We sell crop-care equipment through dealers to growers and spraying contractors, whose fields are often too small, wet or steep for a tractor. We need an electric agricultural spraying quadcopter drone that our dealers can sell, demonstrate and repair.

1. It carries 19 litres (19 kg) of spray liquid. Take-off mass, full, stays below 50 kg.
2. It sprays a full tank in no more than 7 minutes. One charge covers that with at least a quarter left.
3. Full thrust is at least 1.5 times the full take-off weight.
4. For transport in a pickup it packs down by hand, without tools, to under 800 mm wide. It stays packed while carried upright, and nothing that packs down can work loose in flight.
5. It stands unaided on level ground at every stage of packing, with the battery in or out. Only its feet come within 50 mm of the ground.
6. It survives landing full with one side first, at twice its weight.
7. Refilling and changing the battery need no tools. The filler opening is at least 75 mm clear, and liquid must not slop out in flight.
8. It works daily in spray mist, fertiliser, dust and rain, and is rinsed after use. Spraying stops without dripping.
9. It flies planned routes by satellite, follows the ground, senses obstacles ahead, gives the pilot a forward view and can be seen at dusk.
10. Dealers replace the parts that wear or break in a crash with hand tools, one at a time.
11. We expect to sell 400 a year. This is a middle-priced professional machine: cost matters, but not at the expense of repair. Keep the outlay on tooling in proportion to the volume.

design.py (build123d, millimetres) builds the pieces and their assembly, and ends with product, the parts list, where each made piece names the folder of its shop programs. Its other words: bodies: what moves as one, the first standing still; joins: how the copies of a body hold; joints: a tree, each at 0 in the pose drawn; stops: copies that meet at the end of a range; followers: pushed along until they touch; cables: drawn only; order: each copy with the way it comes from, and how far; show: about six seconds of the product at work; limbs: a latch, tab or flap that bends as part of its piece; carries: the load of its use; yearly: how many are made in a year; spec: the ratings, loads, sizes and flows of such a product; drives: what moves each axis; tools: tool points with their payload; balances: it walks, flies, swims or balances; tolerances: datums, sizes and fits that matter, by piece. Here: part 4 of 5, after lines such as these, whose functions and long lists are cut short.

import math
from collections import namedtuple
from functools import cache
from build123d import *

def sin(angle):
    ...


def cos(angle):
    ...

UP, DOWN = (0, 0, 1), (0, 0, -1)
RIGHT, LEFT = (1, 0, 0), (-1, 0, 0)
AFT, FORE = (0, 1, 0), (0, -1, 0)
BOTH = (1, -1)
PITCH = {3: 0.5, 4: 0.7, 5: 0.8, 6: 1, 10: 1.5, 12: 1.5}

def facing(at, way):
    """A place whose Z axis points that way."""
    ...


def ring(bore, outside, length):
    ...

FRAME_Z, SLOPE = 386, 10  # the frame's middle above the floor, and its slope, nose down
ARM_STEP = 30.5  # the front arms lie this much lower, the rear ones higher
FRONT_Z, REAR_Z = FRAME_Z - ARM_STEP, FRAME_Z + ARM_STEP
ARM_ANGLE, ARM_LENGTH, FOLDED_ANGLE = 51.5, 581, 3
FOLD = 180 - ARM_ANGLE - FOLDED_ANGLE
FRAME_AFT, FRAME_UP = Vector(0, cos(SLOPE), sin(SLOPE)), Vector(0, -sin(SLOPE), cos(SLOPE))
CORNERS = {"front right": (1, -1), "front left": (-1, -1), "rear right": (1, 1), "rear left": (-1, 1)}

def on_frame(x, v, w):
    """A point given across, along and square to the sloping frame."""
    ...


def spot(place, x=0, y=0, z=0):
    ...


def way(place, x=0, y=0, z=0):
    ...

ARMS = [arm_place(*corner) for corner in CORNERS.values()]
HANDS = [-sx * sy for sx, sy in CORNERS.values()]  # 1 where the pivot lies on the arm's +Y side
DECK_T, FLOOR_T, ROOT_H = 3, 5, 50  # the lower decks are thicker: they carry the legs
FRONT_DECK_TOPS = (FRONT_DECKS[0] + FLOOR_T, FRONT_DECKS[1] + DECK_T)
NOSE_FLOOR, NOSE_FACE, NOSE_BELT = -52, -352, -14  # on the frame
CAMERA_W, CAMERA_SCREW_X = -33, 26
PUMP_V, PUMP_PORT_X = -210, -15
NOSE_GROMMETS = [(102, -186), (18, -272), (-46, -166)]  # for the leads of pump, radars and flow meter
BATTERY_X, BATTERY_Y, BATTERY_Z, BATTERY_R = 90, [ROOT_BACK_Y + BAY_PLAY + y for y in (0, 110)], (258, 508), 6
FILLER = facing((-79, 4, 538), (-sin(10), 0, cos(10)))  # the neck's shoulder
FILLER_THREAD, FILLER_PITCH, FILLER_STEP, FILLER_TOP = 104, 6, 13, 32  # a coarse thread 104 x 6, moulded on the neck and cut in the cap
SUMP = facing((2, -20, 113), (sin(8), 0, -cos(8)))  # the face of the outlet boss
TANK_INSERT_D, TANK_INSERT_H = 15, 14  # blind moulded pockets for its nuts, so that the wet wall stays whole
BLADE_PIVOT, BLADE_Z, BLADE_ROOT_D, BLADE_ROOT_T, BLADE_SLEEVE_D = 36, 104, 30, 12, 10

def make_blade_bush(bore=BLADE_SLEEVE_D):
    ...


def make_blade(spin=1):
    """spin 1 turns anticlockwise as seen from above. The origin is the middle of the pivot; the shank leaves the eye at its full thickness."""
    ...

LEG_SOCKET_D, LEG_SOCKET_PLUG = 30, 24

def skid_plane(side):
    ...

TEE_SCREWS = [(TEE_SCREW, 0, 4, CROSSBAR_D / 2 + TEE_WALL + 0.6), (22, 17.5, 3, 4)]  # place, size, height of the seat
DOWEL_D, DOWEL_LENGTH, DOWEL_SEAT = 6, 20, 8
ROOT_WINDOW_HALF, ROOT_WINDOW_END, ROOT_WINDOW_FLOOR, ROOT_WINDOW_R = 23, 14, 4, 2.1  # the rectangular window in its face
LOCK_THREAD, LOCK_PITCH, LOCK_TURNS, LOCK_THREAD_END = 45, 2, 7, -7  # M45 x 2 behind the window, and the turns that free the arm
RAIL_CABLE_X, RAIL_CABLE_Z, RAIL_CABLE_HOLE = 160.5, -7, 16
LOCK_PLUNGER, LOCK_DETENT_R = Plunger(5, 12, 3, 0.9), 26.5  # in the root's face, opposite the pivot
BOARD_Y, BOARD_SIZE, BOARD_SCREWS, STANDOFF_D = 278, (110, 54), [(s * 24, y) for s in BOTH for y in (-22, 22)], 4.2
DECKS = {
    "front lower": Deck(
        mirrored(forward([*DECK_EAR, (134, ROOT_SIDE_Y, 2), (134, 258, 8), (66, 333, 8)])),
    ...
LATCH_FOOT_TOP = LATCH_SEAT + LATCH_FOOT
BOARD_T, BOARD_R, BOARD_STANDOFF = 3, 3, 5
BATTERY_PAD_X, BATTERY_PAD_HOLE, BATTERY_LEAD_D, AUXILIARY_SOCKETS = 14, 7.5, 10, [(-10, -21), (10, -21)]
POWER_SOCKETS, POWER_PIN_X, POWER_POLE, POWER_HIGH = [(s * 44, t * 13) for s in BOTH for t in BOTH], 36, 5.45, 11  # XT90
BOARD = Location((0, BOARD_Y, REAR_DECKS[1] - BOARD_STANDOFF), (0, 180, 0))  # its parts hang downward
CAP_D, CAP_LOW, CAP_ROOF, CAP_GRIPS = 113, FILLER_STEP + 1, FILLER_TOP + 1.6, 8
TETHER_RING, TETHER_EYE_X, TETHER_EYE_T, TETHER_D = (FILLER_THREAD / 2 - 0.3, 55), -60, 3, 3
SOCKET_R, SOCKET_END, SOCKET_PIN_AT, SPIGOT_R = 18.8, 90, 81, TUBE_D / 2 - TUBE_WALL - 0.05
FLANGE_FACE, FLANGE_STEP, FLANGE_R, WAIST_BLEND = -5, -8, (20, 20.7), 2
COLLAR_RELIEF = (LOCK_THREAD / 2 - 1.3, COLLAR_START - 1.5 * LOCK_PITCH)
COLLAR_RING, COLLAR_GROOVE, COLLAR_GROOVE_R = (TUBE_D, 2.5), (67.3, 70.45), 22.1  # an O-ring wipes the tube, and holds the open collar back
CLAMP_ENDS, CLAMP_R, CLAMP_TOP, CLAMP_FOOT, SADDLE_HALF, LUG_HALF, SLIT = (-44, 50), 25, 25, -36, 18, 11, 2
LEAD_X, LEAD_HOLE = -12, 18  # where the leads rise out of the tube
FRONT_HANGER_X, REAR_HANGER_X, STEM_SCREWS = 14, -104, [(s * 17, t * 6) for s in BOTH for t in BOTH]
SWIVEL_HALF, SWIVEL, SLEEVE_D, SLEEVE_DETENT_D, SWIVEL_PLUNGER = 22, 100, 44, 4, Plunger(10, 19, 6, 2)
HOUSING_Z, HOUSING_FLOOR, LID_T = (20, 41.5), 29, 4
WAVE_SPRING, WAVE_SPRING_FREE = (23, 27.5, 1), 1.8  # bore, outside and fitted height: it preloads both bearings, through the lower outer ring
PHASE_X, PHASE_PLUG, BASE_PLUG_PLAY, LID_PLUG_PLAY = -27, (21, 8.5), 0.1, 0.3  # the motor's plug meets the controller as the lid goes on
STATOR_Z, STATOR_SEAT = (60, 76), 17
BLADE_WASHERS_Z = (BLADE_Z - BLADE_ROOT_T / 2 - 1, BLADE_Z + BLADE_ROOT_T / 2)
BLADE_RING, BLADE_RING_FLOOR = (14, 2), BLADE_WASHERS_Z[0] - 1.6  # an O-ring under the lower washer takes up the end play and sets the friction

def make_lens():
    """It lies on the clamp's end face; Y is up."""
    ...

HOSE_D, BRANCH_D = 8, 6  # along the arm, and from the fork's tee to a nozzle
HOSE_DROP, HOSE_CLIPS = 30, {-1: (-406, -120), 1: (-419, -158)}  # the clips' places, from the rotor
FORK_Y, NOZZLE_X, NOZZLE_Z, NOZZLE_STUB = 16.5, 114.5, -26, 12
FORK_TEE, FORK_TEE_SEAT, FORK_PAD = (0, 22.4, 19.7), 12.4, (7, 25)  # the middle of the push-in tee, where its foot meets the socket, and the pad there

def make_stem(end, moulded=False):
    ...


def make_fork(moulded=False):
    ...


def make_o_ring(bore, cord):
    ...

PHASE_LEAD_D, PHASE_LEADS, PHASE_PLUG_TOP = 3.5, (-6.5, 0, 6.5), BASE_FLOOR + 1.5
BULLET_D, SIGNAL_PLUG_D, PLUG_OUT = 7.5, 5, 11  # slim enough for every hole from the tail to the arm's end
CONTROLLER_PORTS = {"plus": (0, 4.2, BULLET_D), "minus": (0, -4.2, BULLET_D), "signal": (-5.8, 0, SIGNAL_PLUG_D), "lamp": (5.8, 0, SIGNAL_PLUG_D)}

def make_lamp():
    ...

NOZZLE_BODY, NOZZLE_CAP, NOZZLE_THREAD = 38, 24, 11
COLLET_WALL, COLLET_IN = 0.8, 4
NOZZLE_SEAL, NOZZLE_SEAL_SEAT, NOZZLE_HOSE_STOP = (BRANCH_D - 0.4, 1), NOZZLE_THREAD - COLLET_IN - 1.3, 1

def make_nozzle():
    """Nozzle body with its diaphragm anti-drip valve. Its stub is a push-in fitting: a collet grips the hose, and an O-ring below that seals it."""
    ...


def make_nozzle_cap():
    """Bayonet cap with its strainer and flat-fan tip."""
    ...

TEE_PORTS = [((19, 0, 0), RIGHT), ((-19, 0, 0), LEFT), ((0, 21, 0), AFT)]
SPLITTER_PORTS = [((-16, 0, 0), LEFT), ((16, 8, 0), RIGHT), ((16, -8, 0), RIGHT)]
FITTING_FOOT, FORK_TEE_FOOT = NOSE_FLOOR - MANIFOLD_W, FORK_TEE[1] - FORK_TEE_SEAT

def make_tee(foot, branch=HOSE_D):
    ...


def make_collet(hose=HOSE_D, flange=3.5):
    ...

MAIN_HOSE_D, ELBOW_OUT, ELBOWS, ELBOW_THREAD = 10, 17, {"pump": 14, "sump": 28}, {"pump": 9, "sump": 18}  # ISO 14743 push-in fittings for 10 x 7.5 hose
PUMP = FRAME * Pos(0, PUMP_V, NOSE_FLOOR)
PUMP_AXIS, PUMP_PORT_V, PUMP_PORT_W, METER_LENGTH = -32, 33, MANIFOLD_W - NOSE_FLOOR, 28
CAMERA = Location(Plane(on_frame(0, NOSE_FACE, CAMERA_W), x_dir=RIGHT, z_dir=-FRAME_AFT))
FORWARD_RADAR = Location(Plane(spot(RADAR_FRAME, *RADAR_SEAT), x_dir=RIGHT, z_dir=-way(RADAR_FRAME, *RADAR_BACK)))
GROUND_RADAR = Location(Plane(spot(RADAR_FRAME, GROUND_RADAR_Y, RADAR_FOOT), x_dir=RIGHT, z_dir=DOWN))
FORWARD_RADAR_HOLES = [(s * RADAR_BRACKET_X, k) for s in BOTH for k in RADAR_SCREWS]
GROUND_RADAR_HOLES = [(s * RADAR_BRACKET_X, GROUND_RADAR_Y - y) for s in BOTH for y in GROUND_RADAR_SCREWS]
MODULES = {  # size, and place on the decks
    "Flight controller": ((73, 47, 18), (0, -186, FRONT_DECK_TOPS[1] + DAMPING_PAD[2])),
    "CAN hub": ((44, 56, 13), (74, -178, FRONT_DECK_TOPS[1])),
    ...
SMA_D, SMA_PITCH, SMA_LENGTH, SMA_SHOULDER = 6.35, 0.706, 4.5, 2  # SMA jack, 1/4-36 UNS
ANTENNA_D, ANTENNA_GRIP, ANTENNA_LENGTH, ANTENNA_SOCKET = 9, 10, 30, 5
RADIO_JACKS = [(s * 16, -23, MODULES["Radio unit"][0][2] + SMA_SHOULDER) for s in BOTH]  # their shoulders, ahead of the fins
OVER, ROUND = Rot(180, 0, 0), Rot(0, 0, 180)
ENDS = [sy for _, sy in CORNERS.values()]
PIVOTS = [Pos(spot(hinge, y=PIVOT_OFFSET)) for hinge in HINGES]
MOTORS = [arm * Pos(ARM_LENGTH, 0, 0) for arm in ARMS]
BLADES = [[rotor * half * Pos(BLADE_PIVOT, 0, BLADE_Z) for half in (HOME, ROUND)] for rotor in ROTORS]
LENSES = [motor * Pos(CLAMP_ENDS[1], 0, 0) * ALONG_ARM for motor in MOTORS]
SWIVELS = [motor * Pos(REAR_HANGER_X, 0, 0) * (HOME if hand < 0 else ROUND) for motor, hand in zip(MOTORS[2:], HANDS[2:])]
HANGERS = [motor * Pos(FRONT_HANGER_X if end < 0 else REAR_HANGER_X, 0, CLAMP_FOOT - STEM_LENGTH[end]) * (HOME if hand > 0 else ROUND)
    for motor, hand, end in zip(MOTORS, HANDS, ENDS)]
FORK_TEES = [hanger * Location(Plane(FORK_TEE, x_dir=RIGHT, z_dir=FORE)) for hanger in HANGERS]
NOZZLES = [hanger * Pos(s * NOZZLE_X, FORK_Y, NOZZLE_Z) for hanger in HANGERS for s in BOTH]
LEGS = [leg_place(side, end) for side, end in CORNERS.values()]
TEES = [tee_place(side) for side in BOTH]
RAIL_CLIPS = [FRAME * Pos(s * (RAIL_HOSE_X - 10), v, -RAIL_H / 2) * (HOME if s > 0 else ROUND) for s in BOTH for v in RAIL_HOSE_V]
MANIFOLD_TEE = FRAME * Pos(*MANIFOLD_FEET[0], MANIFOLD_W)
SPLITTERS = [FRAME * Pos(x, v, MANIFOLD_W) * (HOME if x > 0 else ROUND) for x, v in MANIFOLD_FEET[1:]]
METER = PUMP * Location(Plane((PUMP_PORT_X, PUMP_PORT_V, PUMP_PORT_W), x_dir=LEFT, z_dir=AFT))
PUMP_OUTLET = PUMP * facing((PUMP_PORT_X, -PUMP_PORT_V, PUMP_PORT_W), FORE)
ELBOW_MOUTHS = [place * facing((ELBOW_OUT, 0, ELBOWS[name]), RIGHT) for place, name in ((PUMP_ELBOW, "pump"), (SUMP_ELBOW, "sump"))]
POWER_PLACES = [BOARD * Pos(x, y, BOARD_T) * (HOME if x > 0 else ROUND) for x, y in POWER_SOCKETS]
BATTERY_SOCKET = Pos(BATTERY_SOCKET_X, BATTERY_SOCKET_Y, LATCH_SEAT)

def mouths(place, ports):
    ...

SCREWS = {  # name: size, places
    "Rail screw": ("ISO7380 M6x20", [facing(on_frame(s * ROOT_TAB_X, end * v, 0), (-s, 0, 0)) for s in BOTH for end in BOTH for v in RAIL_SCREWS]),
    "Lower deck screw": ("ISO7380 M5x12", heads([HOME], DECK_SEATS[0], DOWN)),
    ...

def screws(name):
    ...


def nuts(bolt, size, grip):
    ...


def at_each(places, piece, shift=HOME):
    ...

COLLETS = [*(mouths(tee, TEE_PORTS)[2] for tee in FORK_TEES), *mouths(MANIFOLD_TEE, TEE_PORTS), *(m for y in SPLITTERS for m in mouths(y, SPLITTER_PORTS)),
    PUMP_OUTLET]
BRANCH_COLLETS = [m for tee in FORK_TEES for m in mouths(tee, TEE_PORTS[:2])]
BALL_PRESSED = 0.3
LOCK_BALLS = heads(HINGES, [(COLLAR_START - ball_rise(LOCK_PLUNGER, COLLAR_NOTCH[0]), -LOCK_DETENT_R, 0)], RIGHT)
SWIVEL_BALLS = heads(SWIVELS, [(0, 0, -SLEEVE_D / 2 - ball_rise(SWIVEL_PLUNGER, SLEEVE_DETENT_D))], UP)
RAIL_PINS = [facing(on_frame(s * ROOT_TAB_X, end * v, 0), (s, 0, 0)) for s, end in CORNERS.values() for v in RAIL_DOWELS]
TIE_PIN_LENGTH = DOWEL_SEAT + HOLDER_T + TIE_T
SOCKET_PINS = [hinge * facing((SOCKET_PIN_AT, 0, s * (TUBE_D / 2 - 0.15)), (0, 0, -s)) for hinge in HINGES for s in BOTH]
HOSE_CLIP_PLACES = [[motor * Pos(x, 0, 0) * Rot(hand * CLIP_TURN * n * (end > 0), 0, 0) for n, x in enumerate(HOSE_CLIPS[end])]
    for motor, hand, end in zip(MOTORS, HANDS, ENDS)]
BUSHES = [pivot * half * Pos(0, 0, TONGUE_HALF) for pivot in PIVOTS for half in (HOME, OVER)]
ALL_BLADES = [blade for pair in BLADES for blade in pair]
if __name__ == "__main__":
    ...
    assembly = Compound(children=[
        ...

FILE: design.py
        *at_each(ALL_BLADES, make_o_ring(*BLADE_RING), Pos(0, 0, (BLADE_RING_FLOOR + BLADE_WASHERS_Z[0]) / 2 - BLADE_Z)),  # Blade ring
        *at_each([blade * Pos(0, 0, z - BLADE_Z) for blade in ALL_BLADES for z in BLADE_WASHERS_Z], ring(BLADE_SLEEVE_D, 28, 1)),  # Blade washer
        *at_each(ALL_BLADES, make_blade_bush()),  # Blade bush
        *at_each(BLADES[0] + BLADES[3], make_blade(-1)),  # Clockwise blade
        *at_each(BLADES[1] + BLADES[2], make_blade(1)),  # Anticlockwise blade
        *at_each(LENSES, make_lamp()),  # Arm lamp
        *at_each(LENSES, make_lens()),  # Lamp lens
        *at_each(HANGERS[:2], make_stem(-1)),  # Front stem
        *at_each(HANGERS[2:], make_stem(1)),  # Rear stem
        *at_each(HANGERS, make_fork()),  # Nozzle fork
        *at_each(FORK_TEES, make_tee(FORK_TEE_FOOT, BRANCH_D)),  # Fork tee
        *at_each(BRANCH_COLLETS, make_collet(BRANCH_D)),  # Branch collet
        *at_each(NOZZLES, make_nozzle()),  # Nozzle
        *at_each(NOZZLES, make_nozzle_cap()),  # Nozzle cap
        *at_each(NOZZLES, make_o_ring(*NOZZLE_SEAL), Pos(0, 0, NOZZLE_SEAL_SEAT + NOZZLE_SEAL[1] / 2)),  # Nozzle seal
        *at_each(NOZZLES, make_collet(BRANCH_D, 2), Pos(0, 0, NOZZLE_THREAD)),  # Nozzle collet
        *nuts("Skid bolt", 5, LEG_SOCKET_D),  # Skid nut
        *nuts("Crossbar bolt", 4, 2 * TEE_SCREWS[0][3]),  # Crossbar nut
        *nuts("Tee bolt", 3, 2 * TEE_SCREWS[1][3]),  # Tee nut
        *screws("Rail screw"),  # Rail screw
        *screws("Lower deck screw"),  # Lower deck screw
        *screws("Upper deck screw"),  # Upper deck screw
        *screws("Holder screw"),  # Holder screw
        *screws("Leg screw"),  # Leg screw
        *screws("Skid bolt"),  # Skid bolt
        *screws("Crossbar bolt"),  # Crossbar bolt
        *screws("Tee bolt"),  # Tee bolt
        *screws("Bracket screw"),  # Bracket screw
        *screws("Forward radar screw"),  # Forward radar screw
        *screws("Ground radar screw"),  # Ground radar screw
        *screws("Arm clip screw"),  # Arm clip screw
        *screws("Rail clip screw"),  # Rail clip screw
        *screws("Tank screw"),  # Tank screw
        *screws("Canopy screw"),  # Canopy screw
        *screws("Cover ear screw"),  # Cover ear screw
        *screws("Cover screw"),  # Cover screw
        *screws("Tray screw"),  # Tray screw
        *screws("Board screw"),  # Board screw
        *screws("Latch screw"),  # Latch screw
        *screws("Battery socket screw"),  # Battery socket screw
        *screws("Pump screw"),  # Pump screw
        *screws("Fitting screw"),  # Fitting screw
        *screws("Camera screw"),  # Camera screw
        *screws("Clamp screw"),  # Clamp screw
        *screws("Key screw"),  # Key screw
        *screws("Stop screw"),  # Stop screw
        *screws("Controller screw"),  # Controller screw
        *screws("Housing screw"),  # Housing screw
        *screws("Lid screw"),  # Lid screw
        *screws("Motor screw"),  # Motor screw
        *screws("Hub screw"),  # Hub screw
        *screws("Blade bolt"),  # Blade bolt
        *screws("Lens screw"),  # Lens screw
        *screws("Fork screw"),  # Fork screw
        *screws("Stem screw"),  # Stem screw
        *screws("Hinge screw"),  # Hinge screw
    ])

# ---------------------------------------------------------------- cables and hoses

RED, BLACK_LEAD, GREY_LEAD, HOSE = "red rubber", "black rubber", "dark grey rubber", "#77757d plastic"
POWER_D, SIGNAL_D = 5.2, 2.5
LANES = {"plus": (2.65, 0), "minus": (-2.65, 0), "signal": (2, 4), "battery bus": (-2, 4), "auxiliary": (0, -4.2)}  # side by side in rails and arms


def lead(d, finish, *route):
    """A smooth run through points; a point on another body than the frame is (body, point)."""
    stops = [(s[0], Vector(s[1])) if isinstance(s, tuple) and isinstance(s[0], str) else ("frame", Vector(s)) for s in route]
    steps = [(b - a).normalized() for (_, a), (_, b) in zip(stops, stops[1:])]
    headings = [(a + b).normalized() for a, b in zip([steps[0], *steps], [*steps, steps[-1]])]
    return {"d": d, "finish": finish, "through": [[body, [round(v, 2) for v in at], [round(v, 3) for v in heading]]
        for (body, at), heading in zip(stops, headings)]}


def on(body, place, *points):
    return [(body, spot(place, *p)) for p in points]


def quarter(radius):
    """Points round a quarter circle, as its sine and cosine: along the run and square to it."""
    return [(radius * sin(a), radius * cos(a)) for a in (0, 28, 56, 82, 90)]


def out_of(place, length=8):
    return [spot(place), spot(place, z=length)]


def plug(name, socket):
    """A short straight out of one of a module's sockets, counted from its middle."""
    (_, long, high), at = MODULES[name]
    return out_of(Pos(at) * facing((9 * socket, long / 2 - 1, high / 2), AFT), 5)


def in_corner(k, lane, lift, *plan):
    """Points of a lane in a root, given as seen from above; lift is toward the side where the rail's hole lies."""
    (sx, sy), (aside, up) = list(CORNERS.values())[k], LANES[lane]
    return [Vector(sx * (x + aside * across), sy * (y + aside * along), FRAME_Z + sy * (ARM_STEP + lift) + up) for x, y, across, along in plan]


def rail_mouth(k, lane):
    return [*in_corner(k, lane, 2.4, (RAIL_CABLE_X, 115, 1, 0)),
        *in_corner(k, lane, -RAIL_CABLE_Z, (RAIL_CABLE_X, 131, 1, 0), (RAIL_CABLE_X - 1.5, 141, 1, 0))]


def rail_to_body(k, lane):
    return [*rail_mouth(k, lane), *in_corner(k, lane, 5, (152, 153, 0.7, 0.7), (139, 160, 0.1, 1), (120, 163, 0, 1))]


def rail_to_arm(k, lane):
    return [*rail_mouth(k, lane), *in_corner(k, lane, 4, (158.5, 155, 0.95, -0.3))]


def body_to_arm(k, lane):
    return in_corner(k, lane, -6, (120, 164, 0, -1), (142, 161, 0, -1), (158, 163, 0.4, -0.9))


COIL_START, COIL_PITCH, COIL_TURNS, COIL_R, COIL_PHASE = 125, 124, 3, 14, {"minus": 235, "plus": 270, "signal": 305}


def along_arm(k, lane):
    """Through the fold and the tube, where it lies in an open coil that the fold draws on, and up into the motor controller."""
    body, (aside, up), end = f"{list(CORNERS)[k]} arm", LANES[lane], ARM_LENGTH + LEAD_X
    aside, (x, y, _), foot = aside * HANDS[k], CONTROLLER_PORTS[lane], HOUSING_FLOOR - PLUG_OUT
    bend = 11 if lane == "signal" else 20
    coil = [(COIL_START + COIL_PITCH * a / 360, HANDS[k] * COIL_R * cos(a + COIL_PHASE[lane]), COIL_R * sin(a + COIL_PHASE[lane]))
        for a in range(0, 360 * COIL_TURNS + 1, 90)]
    return [spot(ARMS[k], 12, aside, up), *on(body, ARMS[k], (32, aside, up), (SOCKET_END, aside, up), *coil,
        *((end + x - bend + along, y, foot - down) for along, down in quarter(bend)))]


def board_to_corner(k, lane, start, lift):
    """From the distribution board, forward beside the battery, to a rear root's mouth."""
    return [*start, *in_corner(k, lane, lift, (99, 240, 1, 0), (98.5, 210, 1, 0), (99.5, 185, -1, 0), (106.5, 170, -0.7, -0.7))]


def from_plug(n, pole):
    place = POWER_PLACES[n]
    return [spot(place, x, pole * POWER_POLE, POWER_HIGH / 2) for x in (27, 33)] + [spot(place, 47, pole * POWER_POLE, POWER_HIGH / 2) + Vector(0, -9, 0)]


def to_hub(k, socket):
    """From a front root's mouth, up through the deck's window, to the CAN hub."""
    sx, top = list(CORNERS.values())[k][0], FRONT_DECK_TOPS[1]
    start = plug("CAN hub", socket)
    return [Vector(sx * 70, -158, FRONT_Z + 4), Vector(20 + 3 * socket, -149, top - 14), Vector(26 + 3 * socket, -148, top + 2),
        Vector(44, -141, top + 12 + socket), start[1] + Vector(-7, 4, 0), *start[::-1]]


def down_window(name, socket, x):
    """From a module, down through the upper deck's window."""
    start, top = plug(name, socket), FRONT_DECK_TOPS[1]
    toward = math.copysign(8, x - start[0].X)
    bend = [start[1] + Vector(toward, 4, 1)] if abs(start[0].X) > 34 else []
    return [*start, *bend, Vector(x, -148, top + 3), Vector(x, -152, top - 14)]


def grommet(n, aside=0):
    return [on_frame(NOSE_GROMMETS[n][0] + aside, NOSE_GROMMETS[n][1], NOSE_FLOOR + w) for w in (9, -5)]


# Rails: 51.8 V from the battery (14 cells, 20 Ah, 200 A, 500 A peak, with a short-circuit cut-out; its own switch is the stop, and pulling its plug isolates all)
#   through its lead, plug and socket (400 A peak) and two 25 mm2 leads to the distribution board: about 105 A in loaded hover, 322 A with all four drives at their peak.
#   Four XT90 outlets (80 A each) feed the motor controllers by 10 AWG silicone pairs that end in bullet plugs;
#     each controller limits its own current, and drives its motor through the phase plug and three leads, and its lamp at 12 V.
#   Two XT30 outlets, fused at 10 A, feed the pump (its controller is built in) and the power module.
#   12 V 3 A from the power module: CAN hub and both radars, radio unit and camera. 5 V 3 A: flight controller, satellite receiver and flow meter.
#   Signals: the CAN hub reaches the four motor controllers, the radars and the battery; the flight controller reaches the hub, radio, receiver, pump and flow meter.
#     The radio's two antennas screw straight onto its jacks.
cables = []
for k, corner in enumerate(CORNERS):
    arm, motor, side, other = f"{corner} arm", MOTORS[k], k % 2, (k + 2) % 4
    outlet = next(n for n, place in enumerate(POWER_PLACES) if spot(place).X * (1 - 2 * side) > 0 and (spot(place).Y - BOARD_Y) * ENDS[k] > 0)
    for lane, finish, pole in (("plus", RED, -1), ("minus", BLACK_LEAD, 1)):
        if ENDS[k] < 0:
            way_there = [*board_to_corner(other, lane, from_plug(outlet, pole), 5), *rail_to_body(other, lane)[::-1], *rail_to_arm(k, lane)]
        else:
            way_there = [*board_to_corner(k, lane, from_plug(outlet, pole), -6), *body_to_arm(k, lane)]
        cables.append(lead(POWER_D, finish, *way_there, *along_arm(k, lane)))
    way_there = body_to_arm(k, "signal") if ENDS[k] < 0 else [*rail_to_body(other, "signal")[::-1], *rail_to_arm(k, "signal")]
    cables.append(lead(SIGNAL_D, GREY_LEAD, *to_hub(k, k - 1.5)[::-1], *way_there, *along_arm(k, "signal")))
    cables += [lead(PHASE_LEAD_D, BLACK_LEAD, *on(arm, motor, *((PHASE_X, y, z) for z in (PHASE_PLUG_TOP, STATOR_Z[0])))) for y in PHASE_LEADS]
    rise, lamp_x = HOUSING_FLOOR - PLUG_OUT, LEAD_X + CONTROLLER_PORTS["lamp"][0]
    cables.append(lead(SIGNAL_D, GREY_LEAD, *on(arm, motor, (CLAMP_ENDS[1] - 5, 0, 0), *((lamp_x + rise - along, 0, rise - down) for along, down in quarter(rise)))))

    # Spray hose: from its splitter, under the hinge, along the arm's clips, to the fork and its two nozzles.
    sx, hanger = 1 - 2 * side, arm if ENDS[k] < 0 else f"{corner} hanger"
    port = min(mouths(SPLITTERS[side], SPLITTER_PORTS[1:]), key=lambda mouth: -ENDS[k] * spot(mouth).Y)
    if ENDS[k] < 0:  # a flat bight under the collar pays out as the arm folds
        slack = [(sx * 143, -270, 285), (sx * 166, -251, 306), (sx * 181, -218, 317), (sx * 185, -168, 319),
            *((arm, (sx * x, y, z)) for x, y, z in ((193, -148, 320), (213, -140, 321), (233, -148, 322), (241, -170, 322), (256, -232, 323)))]
    else:
        clips = [spot(clip, 10, y, -6) for clip in RAIL_CLIPS[2 * side:2 * side + 2] for y in (-6 * sx, 6 * sx)]
        slack = [(sx * 131, -263, 272), (sx * 155, -233, 296), (sx * 172, -194, 312), (sx * 177, -130, 325), *clips, (sx * 170, 143, 367),
            (arm, (sx * 215, 205, 371))]
    clips = [stop for clip in HOSE_CLIP_PLACES[k] for stop in on(arm, clip, (-6, 0, -HOSE_DROP), (6, 0, -HOSE_DROP))]
    left, right, top = (mouths(FORK_TEES[k], TEE_PORTS)[n] for n in (1, 0, 2))
    if ENDS[k] < 0:
        drop = on(arm, motor, (-72, 6 * HANDS[k], -35), (-22, 17 * HANDS[k], -49))
    else:  # it turns down beside the hanger's lug, and runs along the stem
        drop = on(hanger, motor, *((REAR_HANGER_X + x, y * HANDS[k], z) for x, y, z in ((-20, 18.5, -38), (-3, 22, -60), (0, FORK_TEE[1], -82))))
    cables.append(lead(HOSE_D, HOSE, *out_of(port), *slack, *clips, *drop, *on(hanger, top, (0, 0, 16), (0, 0, 0))))
    for s, mouth in ((-1, left), (1, right)):  # each branch follows the fork's back, and turns down into its boss
        bend, inlet = 3.1 * BRANCH_D, NOZZLE_Z + NOZZLE_THREAD + 2
        over = on(hanger, HANGERS[k], (s * 60, FORK_Y + 3, 13.5), *((s * (NOZZLE_X - bend + bend * sin(a)), FORK_Y, inlet + bend * cos(a)) for a in (12, 38, 64, 90)),
            (s * NOZZLE_X, FORK_Y, NOZZLE_Z + NOZZLE_HOSE_STOP))
        cables.append(lead(BRANCH_D, HOSE, *on(hanger, mouth, (0, 0, -COLLET_IN), (0, 0, 6)), *over))

cables += [
    lead(MAIN_HOSE_D, "#c9c6d2 plastic", *out_of(ELBOW_MOUTHS[1]), (7, -85, 74), (2, -106, 100), (-11, -107, 165), (-15, -112, 240),
        *out_of(ELBOW_MOUTHS[0])[::-1]),
    lead(HOSE_D, HOSE, spot(PUMP_OUTLET), spot(mouths(MANIFOLD_TEE, TEE_PORTS)[2])),
    *(lead(HOSE_D, HOSE, spot(mouths(MANIFOLD_TEE, TEE_PORTS)[n]), spot(mouths(SPLITTERS[n], SPLITTER_PORTS)[0])) for n in (0, 1)),
    lead(TETHER_D, BLACK_LEAD, *on("filler cap", FILLER, (0, 0, CAP_ROOF + 4.5)),
        *on("frame", FILLER, (-42, 0, 42), (-64, 0, 40), (-76, 0, 25), (-68, 0, 12), (TETHER_EYE_X, 0, TETHER_EYE_T))),  # the cap's tether
]
for near, finish, bend, heading in ((-1, RED, 43, 27), (1, BLACK_LEAD, 32, 37)):  # from the socket, round the bay's corner, to the board
    pad, start = spot(BOARD, -near * BATTERY_PAD_X, 0, BOARD_T), BATTERY_SOCKET * Pos(0, near * 5.5, 0) * Rot(0, 0, heading)
    cables.append(lead(BATTERY_LEAD_D, finish, *(spot(start, 0, bend - along, -down) for along, down in quarter(bend)[::-1]),
        (76, 279 - 3 * near, 403 + 4 * near), *(pad + Vector(32 - along, (1 - near) * (32 - along) / 12, -down) for along, down in quarter(32))))
AUXILIARY = [[spot(BOARD, x + math.copysign(out, x), y, BOARD_T + z) for out, z in ((0, 11), (0, 14), (5, 23), (16, 26), (70, 22))] for x, y in AUXILIARY_SOCKETS]
FORWARD = [[*board_to_corner(2 + side, "auxiliary", AUXILIARY[side], 5), *rail_to_body(2 + side, "auxiliary")[::-1], *rail_to_body(side, "auxiliary")]
    for side in (0, 1)]
PUMP_PLUG = [[spot(PUMP, x, v, -3.5 - drop) for x, drop in ((92, 9), (84, 0), (78, 0))] for v in (11, 5)]

cables += [
    lead(4, BLACK_LEAD, *FORWARD[0], (99, -169, 342), (93, -182, 328), *grommet(0, 1.3), *PUMP_PLUG[0]),
    lead(4, BLACK_LEAD, *FORWARD[1], (-92, -172, 348), (-50, -212, 340), *plug("Power module", -1.5)[::-1]),
    lead(SIGNAL_D, GREY_LEAD, *out_of(BATTERY_SOCKET * facing((-6, 0, 0), DOWN), 6), (107, 212, 428), (103, 182, 425), (109, 168, 425),
        *rail_to_body(2, "battery bus")[::-1], *rail_to_body(0, "battery bus"), *to_hub(0, 0.5)),
    lead(SIGNAL_D, GREY_LEAD, *down_window("Flight controller", 2.5, 22), (60, -176, 342), (84, -184, 327), *grommet(0, -2), *PUMP_PLUG[1]),
    lead(SIGNAL_D, GREY_LEAD, *down_window("Flight controller", -2.5, -22), (-40, -162, 335), *grommet(2), spot(METER, 22, 0, 11), spot(METER, 10, 0, 11)),
    *(lead(3, BLACK_LEAD, *down_window(name, socket, x), (x / 2 - 18, -205, 345), *plug("Power module", outlet)[::-1])
      for name, socket, x, outlet in (("Flight controller", -1.5, -13, -0.5), ("Radio unit", 1.5, -30, 0.5), ("CAN hub", -1.5, 10, 1.5))),
    lead(SIGNAL_D, GREY_LEAD, *plug("Flight controller", 1.5), (26, -145, 403), (52, -141, 400), *plug("CAN hub", -0.5)[::-1]),
    lead(SIGNAL_D, GREY_LEAD, *plug("Flight controller", -0.5), (-18, -146, 403), (-54, -141, 401), *plug("Radio unit", 0.5)[::-1]),
    lead(SIGNAL_D, GREY_LEAD, *plug("Satellite receiver", 0.5), (4.5, -213, 403), (4.5, -196, 410), (4.5, -160, 410), (4.5, -151, 403),
        *plug("Flight controller", 0.5)[::-1]),
    lead(4, BLACK_LEAD, *down_window("Radio unit", -0.5, -26), (8, -230, 352), (8, -292, 332), (2, -316, 300), *out_of(CAMERA * OVER)[::-1]),
    lead(3.5, BLACK_LEAD, *down_window("CAN hub", 1.5, 14), (22, -216, 334), (19, -244, 312), *grommet(1, -2), spot(FORWARD_RADAR, 12, 22, -14),
        *out_of(FORWARD_RADAR * Pos(12, 16, 0) * OVER, 5)[::-1]),
    lead(3.5, BLACK_LEAD, *down_window("CAN hub", 0.5, 18), (27, -216, 334), (23, -244, 312), *grommet(1, 2), spot(GROUND_RADAR, 12, -22, -70),
        *out_of(GROUND_RADAR * Pos(12, -24, 0) * OVER)[::-1]),
]

# ---------------------------------------------------------------- product

BLUE, BLACK, BLACK_METAL, STEEL = "#2456e6 anodised aluminium", "black plastic", "#1c1c1e anodised aluminium", "stainless steel"
ALUMINIUM, EXTRUDED, NYLON, ACETAL, STAINLESS = "aluminium 6061-T6", "aluminium 6063-T6", "PA6-GF30", "acetal (POM)", "stainless steel 303"


def made(material, finish, **more):
    return {"material": material, "finish": finish, **more}


def bought(name, finish, material, grams, **more):
    return {"bought": name, "finish": finish, "material": material, "grams": grams, **more}


def thread(male, d, pitch, start, end):
    return {"male": male, "d": d, "pitch": pitch, "from": list(start), "to": list(end)}


def plunger_thread(plunger):
    return [thread(True, plunger.thread, PITCH[plunger.thread], (0, 0, 0), (0, 0, -plunger.length))]


def holes(size, points, depth):
    return [thread(False, size, PITCH[size], Vector(p), Vector(p) + Vector(depth)) for p in points]


MOTOR_KIT = "frameless outrunner motor 9216, 80 rpm/V, 52 V, 1440 W rated, 80 A peak"
PUMP_UNIT = "brushless motor with diaphragm pump and controller, 52 V, 60 W, 5 L/min, 0.35 MPa, IP67"
BATTERY_PACK = "lithium battery 14S 51.8 V 20 Ah, 200 A, 500 A peak, with protection board, switch, thermistor, sunk handle, lead and plug"
LOCK_CATCH = "stainless ball plunger M5 x 12, heavy spring 15 to 22 N, with thread patch"
HANGER_CATCH = "stainless ball plunger M10 x 19, heavy spring 57 to 104 N, with thread patch"
NOZZLE_UNIT = "spray nozzle M12 with 6 mm push-in inlet, anti-drip valve, strainer, bayonet cap and 110-01 fan tip, 0.4 L/min at 0.3 MPa"
CAMERA_UNIT = "camera with two LED lamps, 12 V 6 W, IP67, brass inserts"
SUMP_UNIT = "long push-in swivel elbow M12 with O-ring and 50 mesh stick strainer"
MADE = {
    "Right rail": made(EXTRUDED, BLACK_METAL), "Left rail": made(EXTRUDED, BLACK_METAL),
    **{f"{side} root": made(ALUMINIUM, BLACK_METAL, threads=[thread(False, LOCK_THREAD, LOCK_PITCH, (ROOT_WINDOW_FLOOR, 0, 0), (LOCK_THREAD_END, 0, 0))])
        for side in ("Right", "Left")},
    **{f"{name.capitalize()} deck": made(ALUMINIUM, BLACK_METAL) for name in DECKS},
    "Battery holder": made("aluminium 5052-H32", "#48484a anodised aluminium"),
    "Rear tie": made(ALUMINIUM, BLACK_METAL), "Bay liner": made(ACETAL, BLACK), "Board potting": made("silicone", "clear"),
    "Canopy": made("ASA", "#2456e6 plastic"), "Rear cover": made("ASA", "#2456e6 plastic"),
    "Nose tray": made(NYLON, BLACK), "Tail tray": made(NYLON, BLACK),
    "Arm clip": made("TPU", BLACK),  # 74 Shore D
    "Hose clip": made("rubber EPDM", "black rubber"),
    "Front leg socket": made(ALUMINIUM, BLACK_METAL), "Rear leg socket": made(ALUMINIUM, BLACK_METAL),
    "Right skid": made(ALUMINIUM, BLACK_METAL), "Left skid": made(ALUMINIUM, BLACK_METAL), "Crossbar": made(ALUMINIUM, BLACK_METAL),
    "Tee shell A": made(NYLON, BLACK), "Tee shell B": made(NYLON, BLACK), "Radar bracket": made(ALUMINIUM, BLACK_METAL),
    "Tank": made("HDPE", "#dcdcda plastic"), "Tank pad": made("rubber EPDM", "black rubber"),
    "Filler ring": made("rubber EPDM", "black rubber"), "Filler cap": made("PP", BLACK), "Filler seal": made("rubber FKM", "black rubber"), "Outlet boss": made("HDPE", BLACK),
    "Battery latch": made(ACETAL, BLACK), "Distribution board": made("FR4", "green"), "Damping pad": made("foam", "dark grey rubber"),
    "Tube socket": made(ALUMINIUM, BLACK_METAL),
    "Lock collar": made(ALUMINIUM, BLACK_METAL, threads=[thread(True, LOCK_THREAD, LOCK_PITCH, (0, 0, FLANGE_FACE), (0, 0, COLLAR_RELIEF[1]))]),
    "Hinge bush": made("phosphor bronze", "bronze"),
    "Motor clamp": made(EXTRUDED, BLUE), "Hanger clamp": made(EXTRUDED, BLACK_METAL), "Hanger sleeve": made(STAINLESS, STEEL),
    "Controller housing": made(ALUMINIUM, BLUE), "Controller lid": made(ALUMINIUM, BLUE), "Motor base": made(ALUMINIUM, BLUE),
    "Motor bell": made(ALUMINIUM, BLUE),
    "Hinge pin": made(STAINLESS, STEEL),
    "Motor shaft": made(STAINLESS, STEEL), "Blade sleeve": made(STAINLESS, STEEL), "Blade bush": made(ALUMINIUM, BLACK_METAL),
    "Inner spacer": made(STAINLESS, STEEL), "Bell spacer": made(STAINLESS, STEEL),
    "Hub": made(ALUMINIUM, BLACK_METAL), "Hub post": made(ALUMINIUM, BLUE), "Hub cap": made(ALUMINIUM, BLACK_METAL),
    "Clockwise blade": made(NYLON, "#3a3a3c plastic"), "Anticlockwise blade": made(NYLON, "#3a3a3c plastic"),
    "Lamp lens": made("PC", "clear"), "Front stem": made(NYLON, BLACK), "Rear stem": made(NYLON, BLACK), "Nozzle fork": made(NYLON, BLACK),
}
STANDARD = {  # screws, nuts and pins are stainless, and a screw without a lock nut goes in with thread-locker
    **{name: size for name, (size, _) in SCREWS.items()},
    "Skid nut": "ISO7040 M5", "Crossbar nut": "ISO10511 M4", "Tee nut": "ISO10511 M3", "Shaft nut": "ISO10511 M10x1",
    "Socket pin": "ISO2338 4x6", "Standoff": f"STANDOFF M3x{BOARD_STANDOFF + DECK_T}",
    "Rail dowel": f"ISO2338 {DOWEL_D}x{DOWEL_LENGTH}", "Tie dowel": f"ISO2338 {DOWEL_D}x{TIE_PIN_LENGTH}",
    "Collar ring": "ORING {}x{}".format(*COLLAR_RING), "Blade ring": "ORING {}x{}".format(*BLADE_RING),
    "Bearing outer ring": "BEARING 6001", "Bearing inner ring": "BEARING 6001",
}
SPIGOT = [thread(True, 12, 1.5, (0, 0, 0), (0, 0, -9))]
FOOT = holes(3, [(0, 0, FITTING_FOOT)], (0, 0, -6.5))
UNITS = {
    **{f"{row} arm tube": bought("carbon fibre tube 40 x 37 x 600, drilled", "#151517 paint", "carbon fibre", 170) for row in ("Front", "Rear")},
    "Lock plunger": bought(LOCK_CATCH, STEEL, STAINLESS, 2, threads=plunger_thread(LOCK_PLUNGER)),
    "Hanger plunger": bought(HANGER_CATCH, STEEL, STAINLESS, 8, threads=plunger_thread(SWIVEL_PLUNGER)),
    "Lock ball": bought(LOCK_CATCH, STEEL, "stainless steel 420", 0.11), "Hanger ball": bought(HANGER_CATCH, STEEL, "stainless steel 420", 0.9),
    "Wave washer": bought(f"bearing preload wave washer 23 x 27.5 x 0.5, three waves, free height {WAVE_SPRING_FREE}, 90 N as fitted", STEEL,
        "stainless spring steel 301", 0.5),
    "Stator": bought(MOTOR_KIT, "copper", "electrical steel M270-35A", 420), "Magnet ring": bought(MOTOR_KIT, "steel", "mild steel S235", 170),
    "Motor controller": bought("potted field-oriented speed controller, 52 V 80 A, current-limited, set to at most 3,080 rpm, CAN, 12 V lamp output, sealed sockets", BLACK, "FR4", 80),
    "Phase plug": bought("three-pole blind-mate motor plug with floating 4 mm contacts and lip seal, 60 A, 100 A peak", BLACK, "PA6", 9),
    "Bullet plug": bought("sleeved and sealed 5.5 mm bullet plug, keyed by pole, 100 A", BLACK, "PA6", 3),
    "Signal plug": bought("sealed four-pole M5 push plug, keyed, 1 A", BLACK, "PA6", 1),
    "Arm lamp": bought("LED position lamp 12 V 1 W", "#2c2a5e plastic", "PC", 8),
    "Blade washer": bought(f"PTFE friction washer {BLADE_SLEEVE_D} x 28 x 1", "dark grey plastic", "PTFE", 1),
    "Nozzle": bought(NOZZLE_UNIT, BLACK, ACETAL, 22, threads=[thread(True, NOZZLE_STUB, PITCH[NOZZLE_STUB], (0, 0, 0), (0, 0, NOZZLE_THREAD))]),
    "Nozzle collet": bought(NOZZLE_UNIT, BLACK, ACETAL, 0.3), "Nozzle seal": bought(NOZZLE_UNIT, "black rubber", "rubber FKM", 0.1),
    "Nozzle cap": bought(NOZZLE_UNIT, "#2f6af0 plastic", ACETAL, 9),
    "Fork tee": bought("push-in reducing tee, 8 mm hose to two of 6 mm, with short foot and brass insert", BLACK, ACETAL, 8,
        threads=holes(3, [(0, 0, FORK_TEE_FOOT)], (0, 0, -6.5))),
    "Manifold tee": bought("push-in tee for 8 mm hose, with foot and brass insert", BLACK, ACETAL, 9, threads=FOOT),
    "Splitter": bought("push-in Y for 8 mm hose, with foot and brass insert", BLACK, ACETAL, 10, threads=FOOT),
    "Collet": bought("push-in collet for 8 mm hose", "#2a2ad0 plastic", ACETAL, 1),
    "Branch collet": bought("push-in collet for 6 mm hose", "#2a2ad0 plastic", ACETAL, 0.6),
    "Main collet": bought(f"push-in collet for the {MAIN_HOSE_D} mm suction hose", "#2a2ad0 plastic", ACETAL, 1),
    "Pump elbow": bought("push-in swivel elbow M12 with O-ring", BLACK, ACETAL, 12, threads=SPIGOT),
    "Sump elbow": bought(SUMP_UNIT, BLACK, ACETAL, 16, threads=[thread(True, 12, 1.5, (0, 0, 0), (0, 0, -ELBOW_THREAD["sump"]))]),
    "Flow meter": bought("turbine flow meter 5 V, 0.3 to 6 L/min, M12 with O-ring", BLACK, ACETAL, 30,
        threads=SPIGOT + holes(12, [(0, 0, METER_LENGTH)], (0, 0, -11))),
    "Strainer": bought(SUMP_UNIT, "light grey plastic", "PP", 2),
    "Vent valve": bought("short duckbill vent valve, 9 mm flange", "black rubber", "rubber FKM", 1),
    "Pump": bought(PUMP_UNIT, BLACK, "PA6", 330, threads=holes(12, [(PUMP_PORT_X, PUMP_PORT_V, PUMP_PORT_W)], (0, -11, 0))),
    "Pump insert": bought("flanged knurled press-in insert M4", "brass", "brass C360", 2, threads=holes(4, [(0, 0, 0)], (0, 0, 6))),
    "Pump rotor": bought(PUMP_UNIT, "black paint", "mild steel S235", 60),
    "Tank nut": bought("flanged spin-weld plug with a moulded-in blind brass insert M6", BLACK, "HDPE", 7,
        threads=holes(6, [(0, 0, -2)], (0, 0, TANK_INSERT_H))),
    "Camera": bought(CAMERA_UNIT, "#2c2c2e plastic", "PC", 70, threads=holes(3, [(s * CAMERA_SCREW_X, 0, 0) for s in BOTH], (0, 0, 8))),
    "Camera glass": bought(CAMERA_UNIT, "#8a8f96 paint", "glass", 2),
    "Forward radar": bought("obstacle radar 12 V 2 W, CAN, IP67, brass inserts", "#262628 plastic", "PC", 110,
        threads=holes(3, FORWARD_RADAR_HOLES, (0, 0, 7))),
    "Ground radar": bought("terrain radar 12 V 2 W, CAN, IP67, brass inserts", "#262628 plastic", "PC", 110, threads=holes(3, GROUND_RADAR_HOLES, (0, 0, 7))),
    "Battery": bought(BATTERY_PACK, "#38383a plastic", "PC-ABS V0", 7840),  # 8 kg with its lead and plug
    "Battery lead": bought(BATTERY_PACK, "#3c3c3e plastic", "PVC", 115), "Battery plug": bought(BATTERY_PACK, "#444446 plastic", "PA6-GF30 V0", 45),
    "Battery socket": bought("keyed anti-spark battery socket 60 V 200 A, 400 A peak, with sprung contacts, CAN pins and flange", BLACK, "PA6-GF30 V0", 90),
    "Power socket": bought("XT90 board socket, 90 A", "yellow plastic", "PA6", 8), "Power plug": bought("XT90 lead plug, 90 A", "yellow plastic", "PA6", 8),
    "Flight controller": bought("flight controller with gyroscopes, accelerometers and barometer, 5 V 3 W, IP67", "dark grey paint", ALUMINIUM, 90),
    "CAN hub": bought("potted CAN hub with 12 sockets, 12 V, IP67", BLACK, "ABS", 45),
    "Radio unit": bought("radio and video link in a finned case, 12 V 6 W, IP67, two SMA jacks", BLACK_METAL, ALUMINIUM, 100,
        threads=[thread(True, SMA_D, SMA_PITCH, (x, y, z), (x, y, z + SMA_LENGTH)) for x, y, z in RADIO_JACKS]),
    "Antenna": bought("sealed quarter-wave stub antenna, 2.4 GHz, SMA", BLACK, "ABS", 4,
        threads=[thread(False, SMA_D, SMA_PITCH, (0, 0, 0), (0, 0, ANTENNA_SOCKET))]),
    "Satellite receiver": bought("satellite receiver with compass, 5 V 1 W, IP67", BLACK, "ABS", 40),
    "Power module": bought("potted power module, 60 V in, 12 V 3 A and 5 V 3 A out, IP67", BLACK_METAL, ALUMINIUM, 45),
    "Grommet": bought("rubber grommet 9 x 11", "black rubber", "rubber EPDM", 1), "Rail clip": bought("nylon P-clip 8 mm", BLACK, "PA6", 1),
}


def each(name, *numbers):
    return [f"{name}-{n}" for n in numbers]


def of(k, *names):
    """Arm k's copies of pieces, each given as a name or as (name, copies an arm)."""
    return [f"{name}-{k * count + n + 1}" for name, count in (item if isinstance(item, tuple) else (item, 1) for item in names) for n in range(count)]


def root_dowels(k):
    return of(k, ("Rail dowel", 2)) + (of(k % 2, ("Tie dowel", 2)) if ENDS[k] > 0 else [])


def listed(vector):
    return [round(v, 4) for v in Vector(vector)]


def put(copies, out=UP, travel=40, **more):
    return {"put": [copies] if isinstance(copies, str) else list(copies), "from": listed(out), "travel": travel, **more}


def drive_in(name, numbers=None):
    """Steps that drive screws along their own axes."""
    size, places = SCREWS[name]
    ways = {}
    for n in numbers or range(1, len(places) + 1):
        ways.setdefault(tuple(listed(way(places[n - 1], z=1))), []).append(f"{name}-{n}")
    return [put(copies, out, int(size.split("x")[1]) + 1) for out, copies in ways.items()]


def share(k, count):
    return range(k * count + 1, (k + 1) * count + 1)


def push_on(name, places, numbers, travel, sign=1):
    return [put(f"{name}-{n}", way(places[n - 1], z=sign), travel) for n in numbers]


ROOTS = [f"{side} root-{n}" for n in (1, 2) for side in ("Right", "Left")]
bodies, joints, joins, stops, followers, drives, root_steps, arm_steps, rotor_steps = {"frame": []}, [], [], [], [], [], [], [], []


def detent(name, plunger, place, carrier, ball, track):
    """A plunger's ball, which its spring pushes out until it meets the track."""
    bodies[name] = [ball]
    joints.append({"name": name, "type": "slide", "on": carrier, "moves": name, "at": listed(spot(place)), "axis": listed(way(place, z=1)),
        "range": [round((BALL_PRESSED - 1) * plunger.stroke, 2), round(BALL_PRESSED * plunger.stroke, 2)]})
    followers.append({"joint": name, "between": [ball, track], "toward": 1})


BLADE_SWING = (145.5, -147.5)  # until a clockwise blade meets the hub's post
for k, corner in enumerate(CORNERS):
    end, hand, motor, side = ENDS[k], HANDS[k], MOTORS[k], "Right" if k % 2 == 0 else "Left"
    row, pair = "Front" if end < 0 else "Rear", k % 2
    tube, stem, root = f"{row} arm tube-{pair + 1}", f"{row} stem-{pair + 1}", ROOTS[k]
    blades = of(k // 2, ("Clockwise blade" if hand > 0 else "Anticlockwise blade", 2))
    socket, collar, clamp, housing, controller, lid, base, stator, bell, magnets, shaft, lamp, fork, tee = of(
        k, "Tube socket", "Lock collar", "Motor clamp", "Controller housing", "Motor controller", "Controller lid", "Motor base", "Stator", "Motor bell",
        "Magnet ring", "Motor shaft", "Arm lamp", "Nozzle fork", "Fork tee")
    outers, inners, nozzles, caps = (of(k, (name, 2)) for name in ("Bearing outer ring", "Bearing inner ring", "Nozzle", "Nozzle cap"))
    washers = of(k, ("Blade washer", 4))
    seals, grips, plugs = of(k, ("Nozzle seal", 2)), of(k, ("Nozzle collet", 2)), of(k, ("Bullet plug", 2), ("Signal plug", 2))
    hanger = [stem, fork, tee, *nozzles, *caps, *seals, *grips, *of(k, "Fork screw", ("Stem screw", 4), "Collet", ("Branch collet", 2))]
    out, up, aside = way(motor, x=1), UP, way(HANGERS[k], y=1)

    bodies[f"{corner} arm"] = [tube, socket, clamp, housing, controller, lid, base, stator, lamp, *outers, *plugs, *of(
        k, ("Hinge bush", 2), ("Socket pin", 2), ("Hose clip", 2), ("Key screw", 2), ("Clamp screw", 3), ("Housing screw", 4), ("Lid screw", 4),
        ("Motor screw", 4), ("Controller screw", 2), "Wave washer", "Phase plug", "Lamp lens", ("Lens screw", 4))]
    bodies[f"{corner} collar"] = [collar, *of(k, "Collar ring")]
    bodies[f"{corner} rotor"] = [bell, magnets, shaft, *inners,
        *of(k, "Inner spacer", "Bell spacer", "Shaft nut", "Hub", "Hub post", "Hub cap", ("Hub screw", 4), ("Blade bolt", 2), ("Blade sleeve", 2),
            ("Blade ring", 2), ("Blade washer", 4))]
    first = {f"{corner} lock": 360 * LOCK_TURNS, f"{corner} blade 1": end * 90, f"{corner} blade 2": -end * 90}  # the front blades fold outward, the rear ones inward
    if end < 0:
        bodies[f"{corner} arm"] += hanger
        first |= {f"rear {side.lower()} {what}": value
            for what, value in (("lock", 360 * LOCK_TURNS), ("blade 1", 90), ("blade 2", -90), ("swivel", SWIVEL), ("fold", FOLD))}
    else:
        swivel, sleeve, stop_screw, plunger, ball = of(pair, "Hanger clamp", "Hanger sleeve", "Stop screw", "Hanger plunger", "Hanger ball")
        bodies[f"{corner} arm"] += [sleeve]
        bodies[f"{corner} hanger"] = [swivel, stop_screw, plunger, *hanger]
        first |= {f"{corner} swivel": SWIVEL}
    joints += [
        {"name": f"{corner} fold", "type": "hinge", "on": "frame", "moves": f"{corner} arm", "at": listed(spot(PIVOTS[k])), "axis": [0, 0, hand],
            "range": [0, FOLD], "after": first},
        # The collar rides on the arm, but its thread runs in the root; once out of that it stays on the socket
        {"name": f"{corner} lock", "type": "screw", "on": f"{corner} arm", "moves": f"{corner} collar", "at": listed(spot(ARMS[k], 40)), "axis": listed(out),
            "pitch": LOCK_PITCH, "range": [0, 360 * LOCK_TURNS], "comes_out": True},
        {"name": f"{corner} rotor", "type": "hinge", "on": f"{corner} arm", "moves": f"{corner} rotor", "at": listed(spot(motor, z=65)), "axis": [0, 0, -hand]},
    ]
    detent(f"{corner} lock catch", LOCK_PLUNGER, LOCK_BALLS[k], "frame", *of(k, "Lock ball"), collar)
    for n, (blade, bush) in enumerate(zip(blades, of(k, ("Blade bush", 2)))):
        bodies[f"{corner} blade {n + 1}"] = [blade, bush]
        joins.append([blade, bush, "overmould"])
        rotor_steps.append({"group": blade, "steps": [{"put": [bush]}, put(blade, up, 20)]})  # in the mould
        joints.append({"name": f"{corner} blade {n + 1}", "type": "hinge", "on": f"{corner} rotor", "moves": f"{corner} blade {n + 1}",
            "at": listed(spot(BLADES[k][n])), "axis": [0, 0, 1], "range": sorted(hand * angle for angle in BLADE_SWING), "holds_by": [washers[2 * n], blade]})
        stops += [{"joint": f"{corner} blade {n + 1}", "at": hand * angle, "between": [blade, *of(k, "Hub post")]} for angle in BLADE_SWING]
    stops += [{"joint": f"{corner} fold", "at": 0, "between": [socket, root]}, {"joint": f"{corner} fold", "at": FOLD, "between": [tube, f"Arm clip-{k + 1}"]},
        {"joint": f"{corner} lock", "at": 0, "between": [collar, socket]}]
    # 0.119 N m/A: 46 A in the phases for good, 80 A at the peak; 4,150 rpm unloaded at 52 V, but the controller caps it at 3,080
    drives.append({"joint": f"{corner} rotor", "by": [stator, magnets], "rated": 5.5, "peak": 9.5, "speed": 18480, "brake": False})
    joins += [
        [tube, socket, "glue"], [clamp, tube, "clamp"], [lamp, tube, "glue"], [stator, base, "glue"], [*of(k, "Phase plug"), base, "glue"],
        [magnets, bell, "glue"], [shaft, bell, "press"], [fork, stem, "glue"], *([bush, socket, "press"] for bush in of(k, ("Hinge bush", 2))),
        *(join for pin in of(k, ("Socket pin", 2)) for join in ([pin, socket, "press"], [pin, tube, "glue"])),  # the pins go into the wet bond
        *([clip, tube, "press"] for clip in of(k, ("Hose clip", 2))), *([p, controller, "press"] for p in plugs),
        [outers[1], base, "glue"],  # retaining compound; the lower ring slides, for its wave washer
        *([r, shaft, "press"] for r in inners),
        *([c, tee, "press"] for c in of(k, "Collet", ("Branch collet", 2))),  # every collet comes captive in its fitting, over an O-ring
    ]
    swivel_steps = []
    if end > 0:
        joints.append({"name": f"{corner} swivel", "type": "hinge", "on": f"{corner} arm", "moves": f"{corner} hanger", "at": listed(spot(SWIVELS[pair])),
            "axis": listed(way(SWIVELS[pair], x=1)), "range": [0, SWIVEL], "holds_by": [ball, sleeve]})
        detent(f"{corner} hanger catch", SWIVEL_PLUNGER, SWIVEL_BALLS[pair], f"{corner} hanger", ball, sleeve)
        stops += [{"joint": f"{corner} swivel", "at": angle, "between": [stop_screw, sleeve]} for angle in (0, SWIVEL)]
        joins.append([sleeve, tube, "glue"])
        swivel_steps = [put(sleeve, out, 180), put(swivel, out, 180), *drive_in("Stop screw", [pair + 1]), put([plunger, ball], DOWN, 18)]
    root_steps.append({"group": f"{corner} root", "steps": [{"put": [root]}, put(of(k, "Lock plunger", "Lock ball"), -out, 25)]})
    arm_steps += [
        {"group": f"{corner} bell", "steps": [{"put": [bell]}, put(magnets, DOWN, 25), put(shaft, up, 50), put(of(k, "Bell spacer"), DOWN, 35)]},
        {"group": f"{corner} motor", "steps": [
            {"put": [base]}, put([outers[1], inners[1]], DOWN, 36), put(of(k, "Inner spacer"), DOWN, 28), put([outers[0], inners[0]], DOWN, 18),
            put(of(k, "Phase plug"), up, 50), put(stator, up, 28), put(f"@{corner} bell", up, 40), put(of(k, "Shaft nut"), DOWN, 15),
            put(of(k, "Wave washer"), DOWN, 22), put(lid, DOWN, 26), *drive_in("Motor screw", share(k, 4))]},
        {"group": f"{corner} collar", "steps": [{"put": [collar]}, put(of(k, "Collar ring"), out, 6)]},
        {"group": f"{corner} arm", "steps": [
            {"put": [socket]}, *push_on("Hinge bush", BUSHES, share(k, 2), 11), put(f"@{corner} collar", out, 100), put(tube, out, 65),
            *push_on("Socket pin", SOCKET_PINS, share(k, 2), 8, -1),
            *(put(clip, out, 480) for clip in of(k, ("Hose clip", 2))), *swivel_steps, put(clamp, out, 100),
            *drive_in("Key screw", share(k, 2)), *drive_in("Clamp screw", share(k, 3)), put(housing, up, 10), *drive_in("Housing screw", share(k, 4)),
            put(lamp, out, 8), put(of(k, "Lamp lens"), out, 12), *drive_in("Lens screw", share(k, 4))]},
        put(f"@{corner} arm", out, 40),  # the collar is drawn back for this, and screwed home once the pin is in
        put(of(k, "Hinge pin"), (0, 0, end), 60), *drive_in("Hinge screw", [k + 1]),  # the front pins go in from below, the rear ones from above
        # The leads are drawn through the fitted arm by their slim plugs; their coil lets them reach the controller above its housing.
        {"group": f"{corner} controller", "steps": [{"put": [controller]}, put(plugs, DOWN, 8)]},
        put(f"@{corner} controller", up, 26), *drive_in("Controller screw", share(k, 2)), put(f"@{corner} motor", up, 24), *drive_in("Lid screw", share(k, 4)),
        put(stem, DOWN, 10), *drive_in("Stem screw", share(k, 4)), put(fork, DOWN, 40), *(put(unit, DOWN, 26) for unit in zip(nozzles, caps, seals, grips)),
        put(tee, aside, 20), *drive_in("Fork screw", [k + 1]), *push_on("Collet", COLLETS, [k + 1], 6), *push_on("Branch collet", BRANCH_COLLETS, share(k, 2), 6),
    ]
    # Bell and hub are spun and balanced with putty, and both blades bear the same grade of moment, 0.1 g m wide
    rotor_steps += [put(of(k, "Hub"), up, 30), *drive_in("Hub screw", share(k, 4)), put(of(k, "Hub post", ("Blade sleeve", 2), ("Blade ring", 2)), up, 22),
        put(washers[0::2], up, 16), *(put(f"@{blade}", up, 16) for blade in blades),
        put(washers[1::2], up, 5), put(of(k, "Hub cap"), up, 8), *drive_in("Blade bolt", share(k, 2))]

BATTERY = ["Battery-1", "Battery lead-1", "Battery plug-1"]
bodies |= {"pump rotor": ["Pump rotor-1"], "battery": BATTERY, "filler cap": ["Filler cap-1", "Filler seal-1", *each("Vent valve", 1, 2)]}
LATCH_ROOT, LATCH_OPEN = LATCH_FOOT_TOP + 2, 5.5
joints += [
    {"name": "pump", "type": "hinge", "on": "frame", "moves": "pump rotor", "at": listed(spot(PUMP, 70, 0, PUMP_AXIS)), "axis": [1, 0, 0]},
    # The battery is unplugged and lifted by its handle, and drops back onto its shelf, where the latch keeps it down.
    {"name": "battery", "type": "slide", "on": "frame", "moves": "battery", "at": [0, sum(BATTERY_Y) / 2, REAR_Z], "axis": [0, 0, 1], "range": [0, 230],
        "comes_out": True, "holds_by": "hand", "after": {"latch": LATCH_OPEN}},
    {"name": "filler", "type": "screw", "on": "frame", "moves": "filler cap", "at": listed(spot(FILLER, z=24)), "axis": listed(way(FILLER, z=1)),
        "pitch": FILLER_PITCH, "range": [0, 720], "comes_out": True},
]
stops.append({"joint": "battery", "at": 0, "between": ["Battery-1", "Battery holder-1"]})
drives.append({"joint": "pump", "by": ["Pump-1", "Pump rotor-1"], "rated": 0.16, "peak": 0.35, "speed": 18000, "brake": False})
joins += [
    *([fitting, "Tank-1", "weld"] for fitting in ("Outlet boss-1", *each("Tank nut", 1, 2, 3, 4))),  # spin welds
    *([soft, "Filler cap-1", "press"] for soft in ("Filler seal-1", *each("Vent valve", 1, 2))),
    *([dowel, root, "press"] for k, root in enumerate(ROOTS) for dowel in root_dowels(k)),
    *([dowel, f"{root.split()[0]} rail-1", "press"] for k, root in enumerate(ROOTS) for dowel in of(k, ("Rail dowel", 2))),
    *([dowel, plate, "press"] for dowel in each("Tie dowel", 1, 2, 3, 4) for plate in ("Rear tie-1", "Battery holder-1")),
    *(["Battery lead-1", end, "glue"] for end in ("Battery-1", "Battery plug-1")),  # the lead comes potted into both
    ["Filler ring-1", "Tank-1", "press"], ["Board potting-1", "Distribution board-1", "overmould"],
    ["Tank pad-1", "Right rail-1", "glue"], ["Tank pad-2", "Left rail-1", "glue"],
    ["Main collet-1", "Pump elbow-1", "press"], ["Main collet-2", "Sump elbow-1", "press"], [f"Collet-{len(COLLETS)}", "Pump-1", "press"],
    *([f"Collet-{len(FORK_TEES) + n}", fitting, "press"] for k, fitting in enumerate(("Manifold tee-1", "Splitter-1", "Splitter-2")) for n in share(k, 3)),
    *([insert, "Nose tray-1", "press"] for insert in each("Pump insert", 1, 2, 3, 4)),
    *([grommet, "Nose tray-1", "snap"] for grommet in each("Grommet", 1, 2, 3)),
    *([standoff, "Rear upper deck-1", "press"] for standoff in each("Standoff", 1, 2, 3, 4)),
    *(join for n in range(1, 5) for join in ([f"Power socket-{n}", "Distribution board-1", "solder"], [f"Power plug-{n}", f"Power socket-{n}", "press"])),  # a plug holds by its spring contacts
    *([module, seat, "glue"] for module, seat in (("Damping pad-1", "Front upper deck-1"), ("Flight controller-1", "Damping pad-1"),
        ("CAN hub-1", "Front upper deck-1"), ("Radio unit-1", "Front upper deck-1"),
                                                  ("Satellite receiver-1", "Front upper deck-1"), ("Power module-1", "Front lower deck-1"))),  # adhesive pads
    *([f"Radar bracket-{n}", "Crossbar-1", "clamp"] for n in (1, 2)),
]


def nut_steps(nut, bolt, travel, numbers=(1, 2)):
    return [*drive_in(bolt, numbers), *push_on(nut, SCREWS[bolt][1], numbers, travel, -1)]


order = [
    *root_steps,
    *({"group": f"{name} side", "steps": [{"put": [f"{name} rail-1"]}, *(put(f"@{row} {name.lower()} root", inward, 30) for row in ("front", "rear")),
        *drive_in("Rail screw", share(n, 6)), *push_on("Rail dowel", RAIL_PINS, [*share(n, 2), *share(n + 2, 2)], DOWEL_LENGTH + 1, -1)]}
        for n, (name, inward) in enumerate((("Right", LEFT), ("Left", RIGHT)))),
    {"put": ["Rear tie-1"]}, put("Battery holder-1", AFT, 10), put("Rear lower deck-1", AFT, 150), put("@Right side", RIGHT, 80), put("@Left side", LEFT, 80),
    *drive_in("Holder screw"), put(each("Tie dowel", 1, 2, 3, 4), FORE, TIE_PIN_LENGTH + 1),
    put(["Front lower deck-1"], DOWN, 30), *drive_in("Lower deck screw"),
    {"group": "nose", "steps": [
        {"put": ["Nose tray-1"]}, put(["Camera-1", *each("Camera glass", 1, 2, 3)], -FRAME_AFT, 15), *drive_in("Camera screw"),
        put(each("Grommet", 1, 2, 3), -FRAME_UP, 8),
        put(each("Pump insert", 1, 2, 3, 4), FRAME_UP, 6), put(["Pump-1", "Pump rotor-1"], -FRAME_UP, 20), *drive_in("Pump screw"),
        put("Flow meter-1", FRAME_AFT, 12), put("Pump elbow-1", FRAME_AFT, 12), *push_on("Main collet", ELBOW_MOUTHS, [1], 6),
        put(["Manifold tee-1", "Splitter-1", "Splitter-2"], -FRAME_UP, 15), *drive_in("Fitting screw"),
        *push_on("Collet", COLLETS, range(len(FORK_TEES) + 1, len(COLLETS) + 1), 6)]},
    put("@nose", DOWN, 80), put("Tail tray-1", DOWN, 200), *drive_in("Tray screw"),
    *(step for n, name in enumerate(("Right", "Left")) for step in (
        {"group": f"{name} gear", "steps": [
            {"put": [f"{name} skid-1"]}, *(put(f"{row} leg socket-{n + 1}", way(LEGS[k + n], z=1), 60) for k, row in ((0, "Front"), (2, "Rear"))),
            *nut_steps("Skid nut", "Skid bolt", 12, (n + 1, n + 3))]},
        put(f"@{name} gear", -skid_plane(1 - 2 * n).y_dir, 60))),
    *drive_in("Leg screw"),
    put("Power module-1", UP, 70), put("Front upper deck-1", UP, 30),
    {"group": "board", "steps": [{"put": ["Distribution board-1"]}, put(each("Power socket", 1, 2, 3, 4), DOWN, 10),
        {"put": ["Board potting-1"], "in_place": "poured"}]},
    {"group": "rear deck", "steps": [
        {"put": ["Rear upper deck-1"]}, put(each("Standoff", 1, 2, 3, 4), UP, 14), put("@board", DOWN, 15), *drive_in("Board screw"),
        *(put(f"Power plug-{n + 1}", way(place, x=1), 12) for n, place in enumerate(POWER_PLACES)), put("Battery socket-1", UP, 15),
        *drive_in("Battery socket screw")]},
    put("@rear deck", UP, 50), *drive_in("Upper deck screw"), put("Bay liner-1", UP, 70),
    put(["Damping pad-1", "CAN hub-1", "Radio unit-1", "Satellite receiver-1"], UP, 20), put("Flight controller-1", UP, 20), put(each("Antenna", 1, 2), UP, 6),
    put(each("Arm clip", 1, 3), RIGHT, 15), put(each("Arm clip", 2, 4), LEFT, 15), *drive_in("Arm clip screw"),
    put(each("Rail clip", 1, 2, 3, 4), -FRAME_UP, 10), *drive_in("Rail clip screw"), put(each("Tank pad", 1, 2), FRAME_UP, 10),
    {"group": "crossbar", "steps": [
        {"put": ["Crossbar-1"]}, put("Radar bracket-1", RIGHT, 105), put("Radar bracket-2", LEFT, 105), *drive_in("Bracket screw"),
        put("Ground radar-1", DOWN, 10), *drive_in("Ground radar screw"), put("Forward radar-1", way(FORWARD_RADAR, z=1), 15),
        *drive_in("Forward radar screw")]},
    put("@crossbar", FORE, 60), *(put(f"Tee shell {half}-{n + 1}", way(tee, z=s), 20) for n, tee in enumerate(TEES) for half, s in (("A", 1), ("B", -1))),
    *nut_steps("Crossbar nut", "Crossbar bolt", 10), *nut_steps("Tee nut", "Tee bolt", 10),
    *arm_steps,
    {"group": "tank", "steps": [
        {"put": ["Tank-1"]}, put(each("Tank nut", 1, 2, 3, 4), -FRAME_UP, 20),
        put("Filler ring-1", way(FILLER, z=1), 35), put("Outlet boss-1", way(SUMP, z=1), 15),
        put(["Sump elbow-1", "Strainer-1"], way(SUMP, z=1), 66), *push_on("Main collet", ELBOW_MOUTHS, [2], 6)]},
    put("@tank", UP, 420), *drive_in("Tank screw"),
    {"group": "cap", "steps": [{"put": ["Filler cap-1"]}, put(each("Vent valve", 1, 2), way(FILLER, z=-1), 28), put("Filler seal-1", way(FILLER, z=-1), 22)]},
    put("@cap", way(FILLER, z=1), 22, lead=FILLER_PITCH, at=listed(spot(FILLER))),

    put("Canopy-1", FRAME_UP, 150), *drive_in("Canopy screw"), put("Rear cover-1", UP, 60), *drive_in("Cover ear screw"), *drive_in("Cover screw"),
    put("Battery latch-1", UP, 45), *drive_in("Latch screw"), *rotor_steps, put(BATTERY, UP, 250),
]
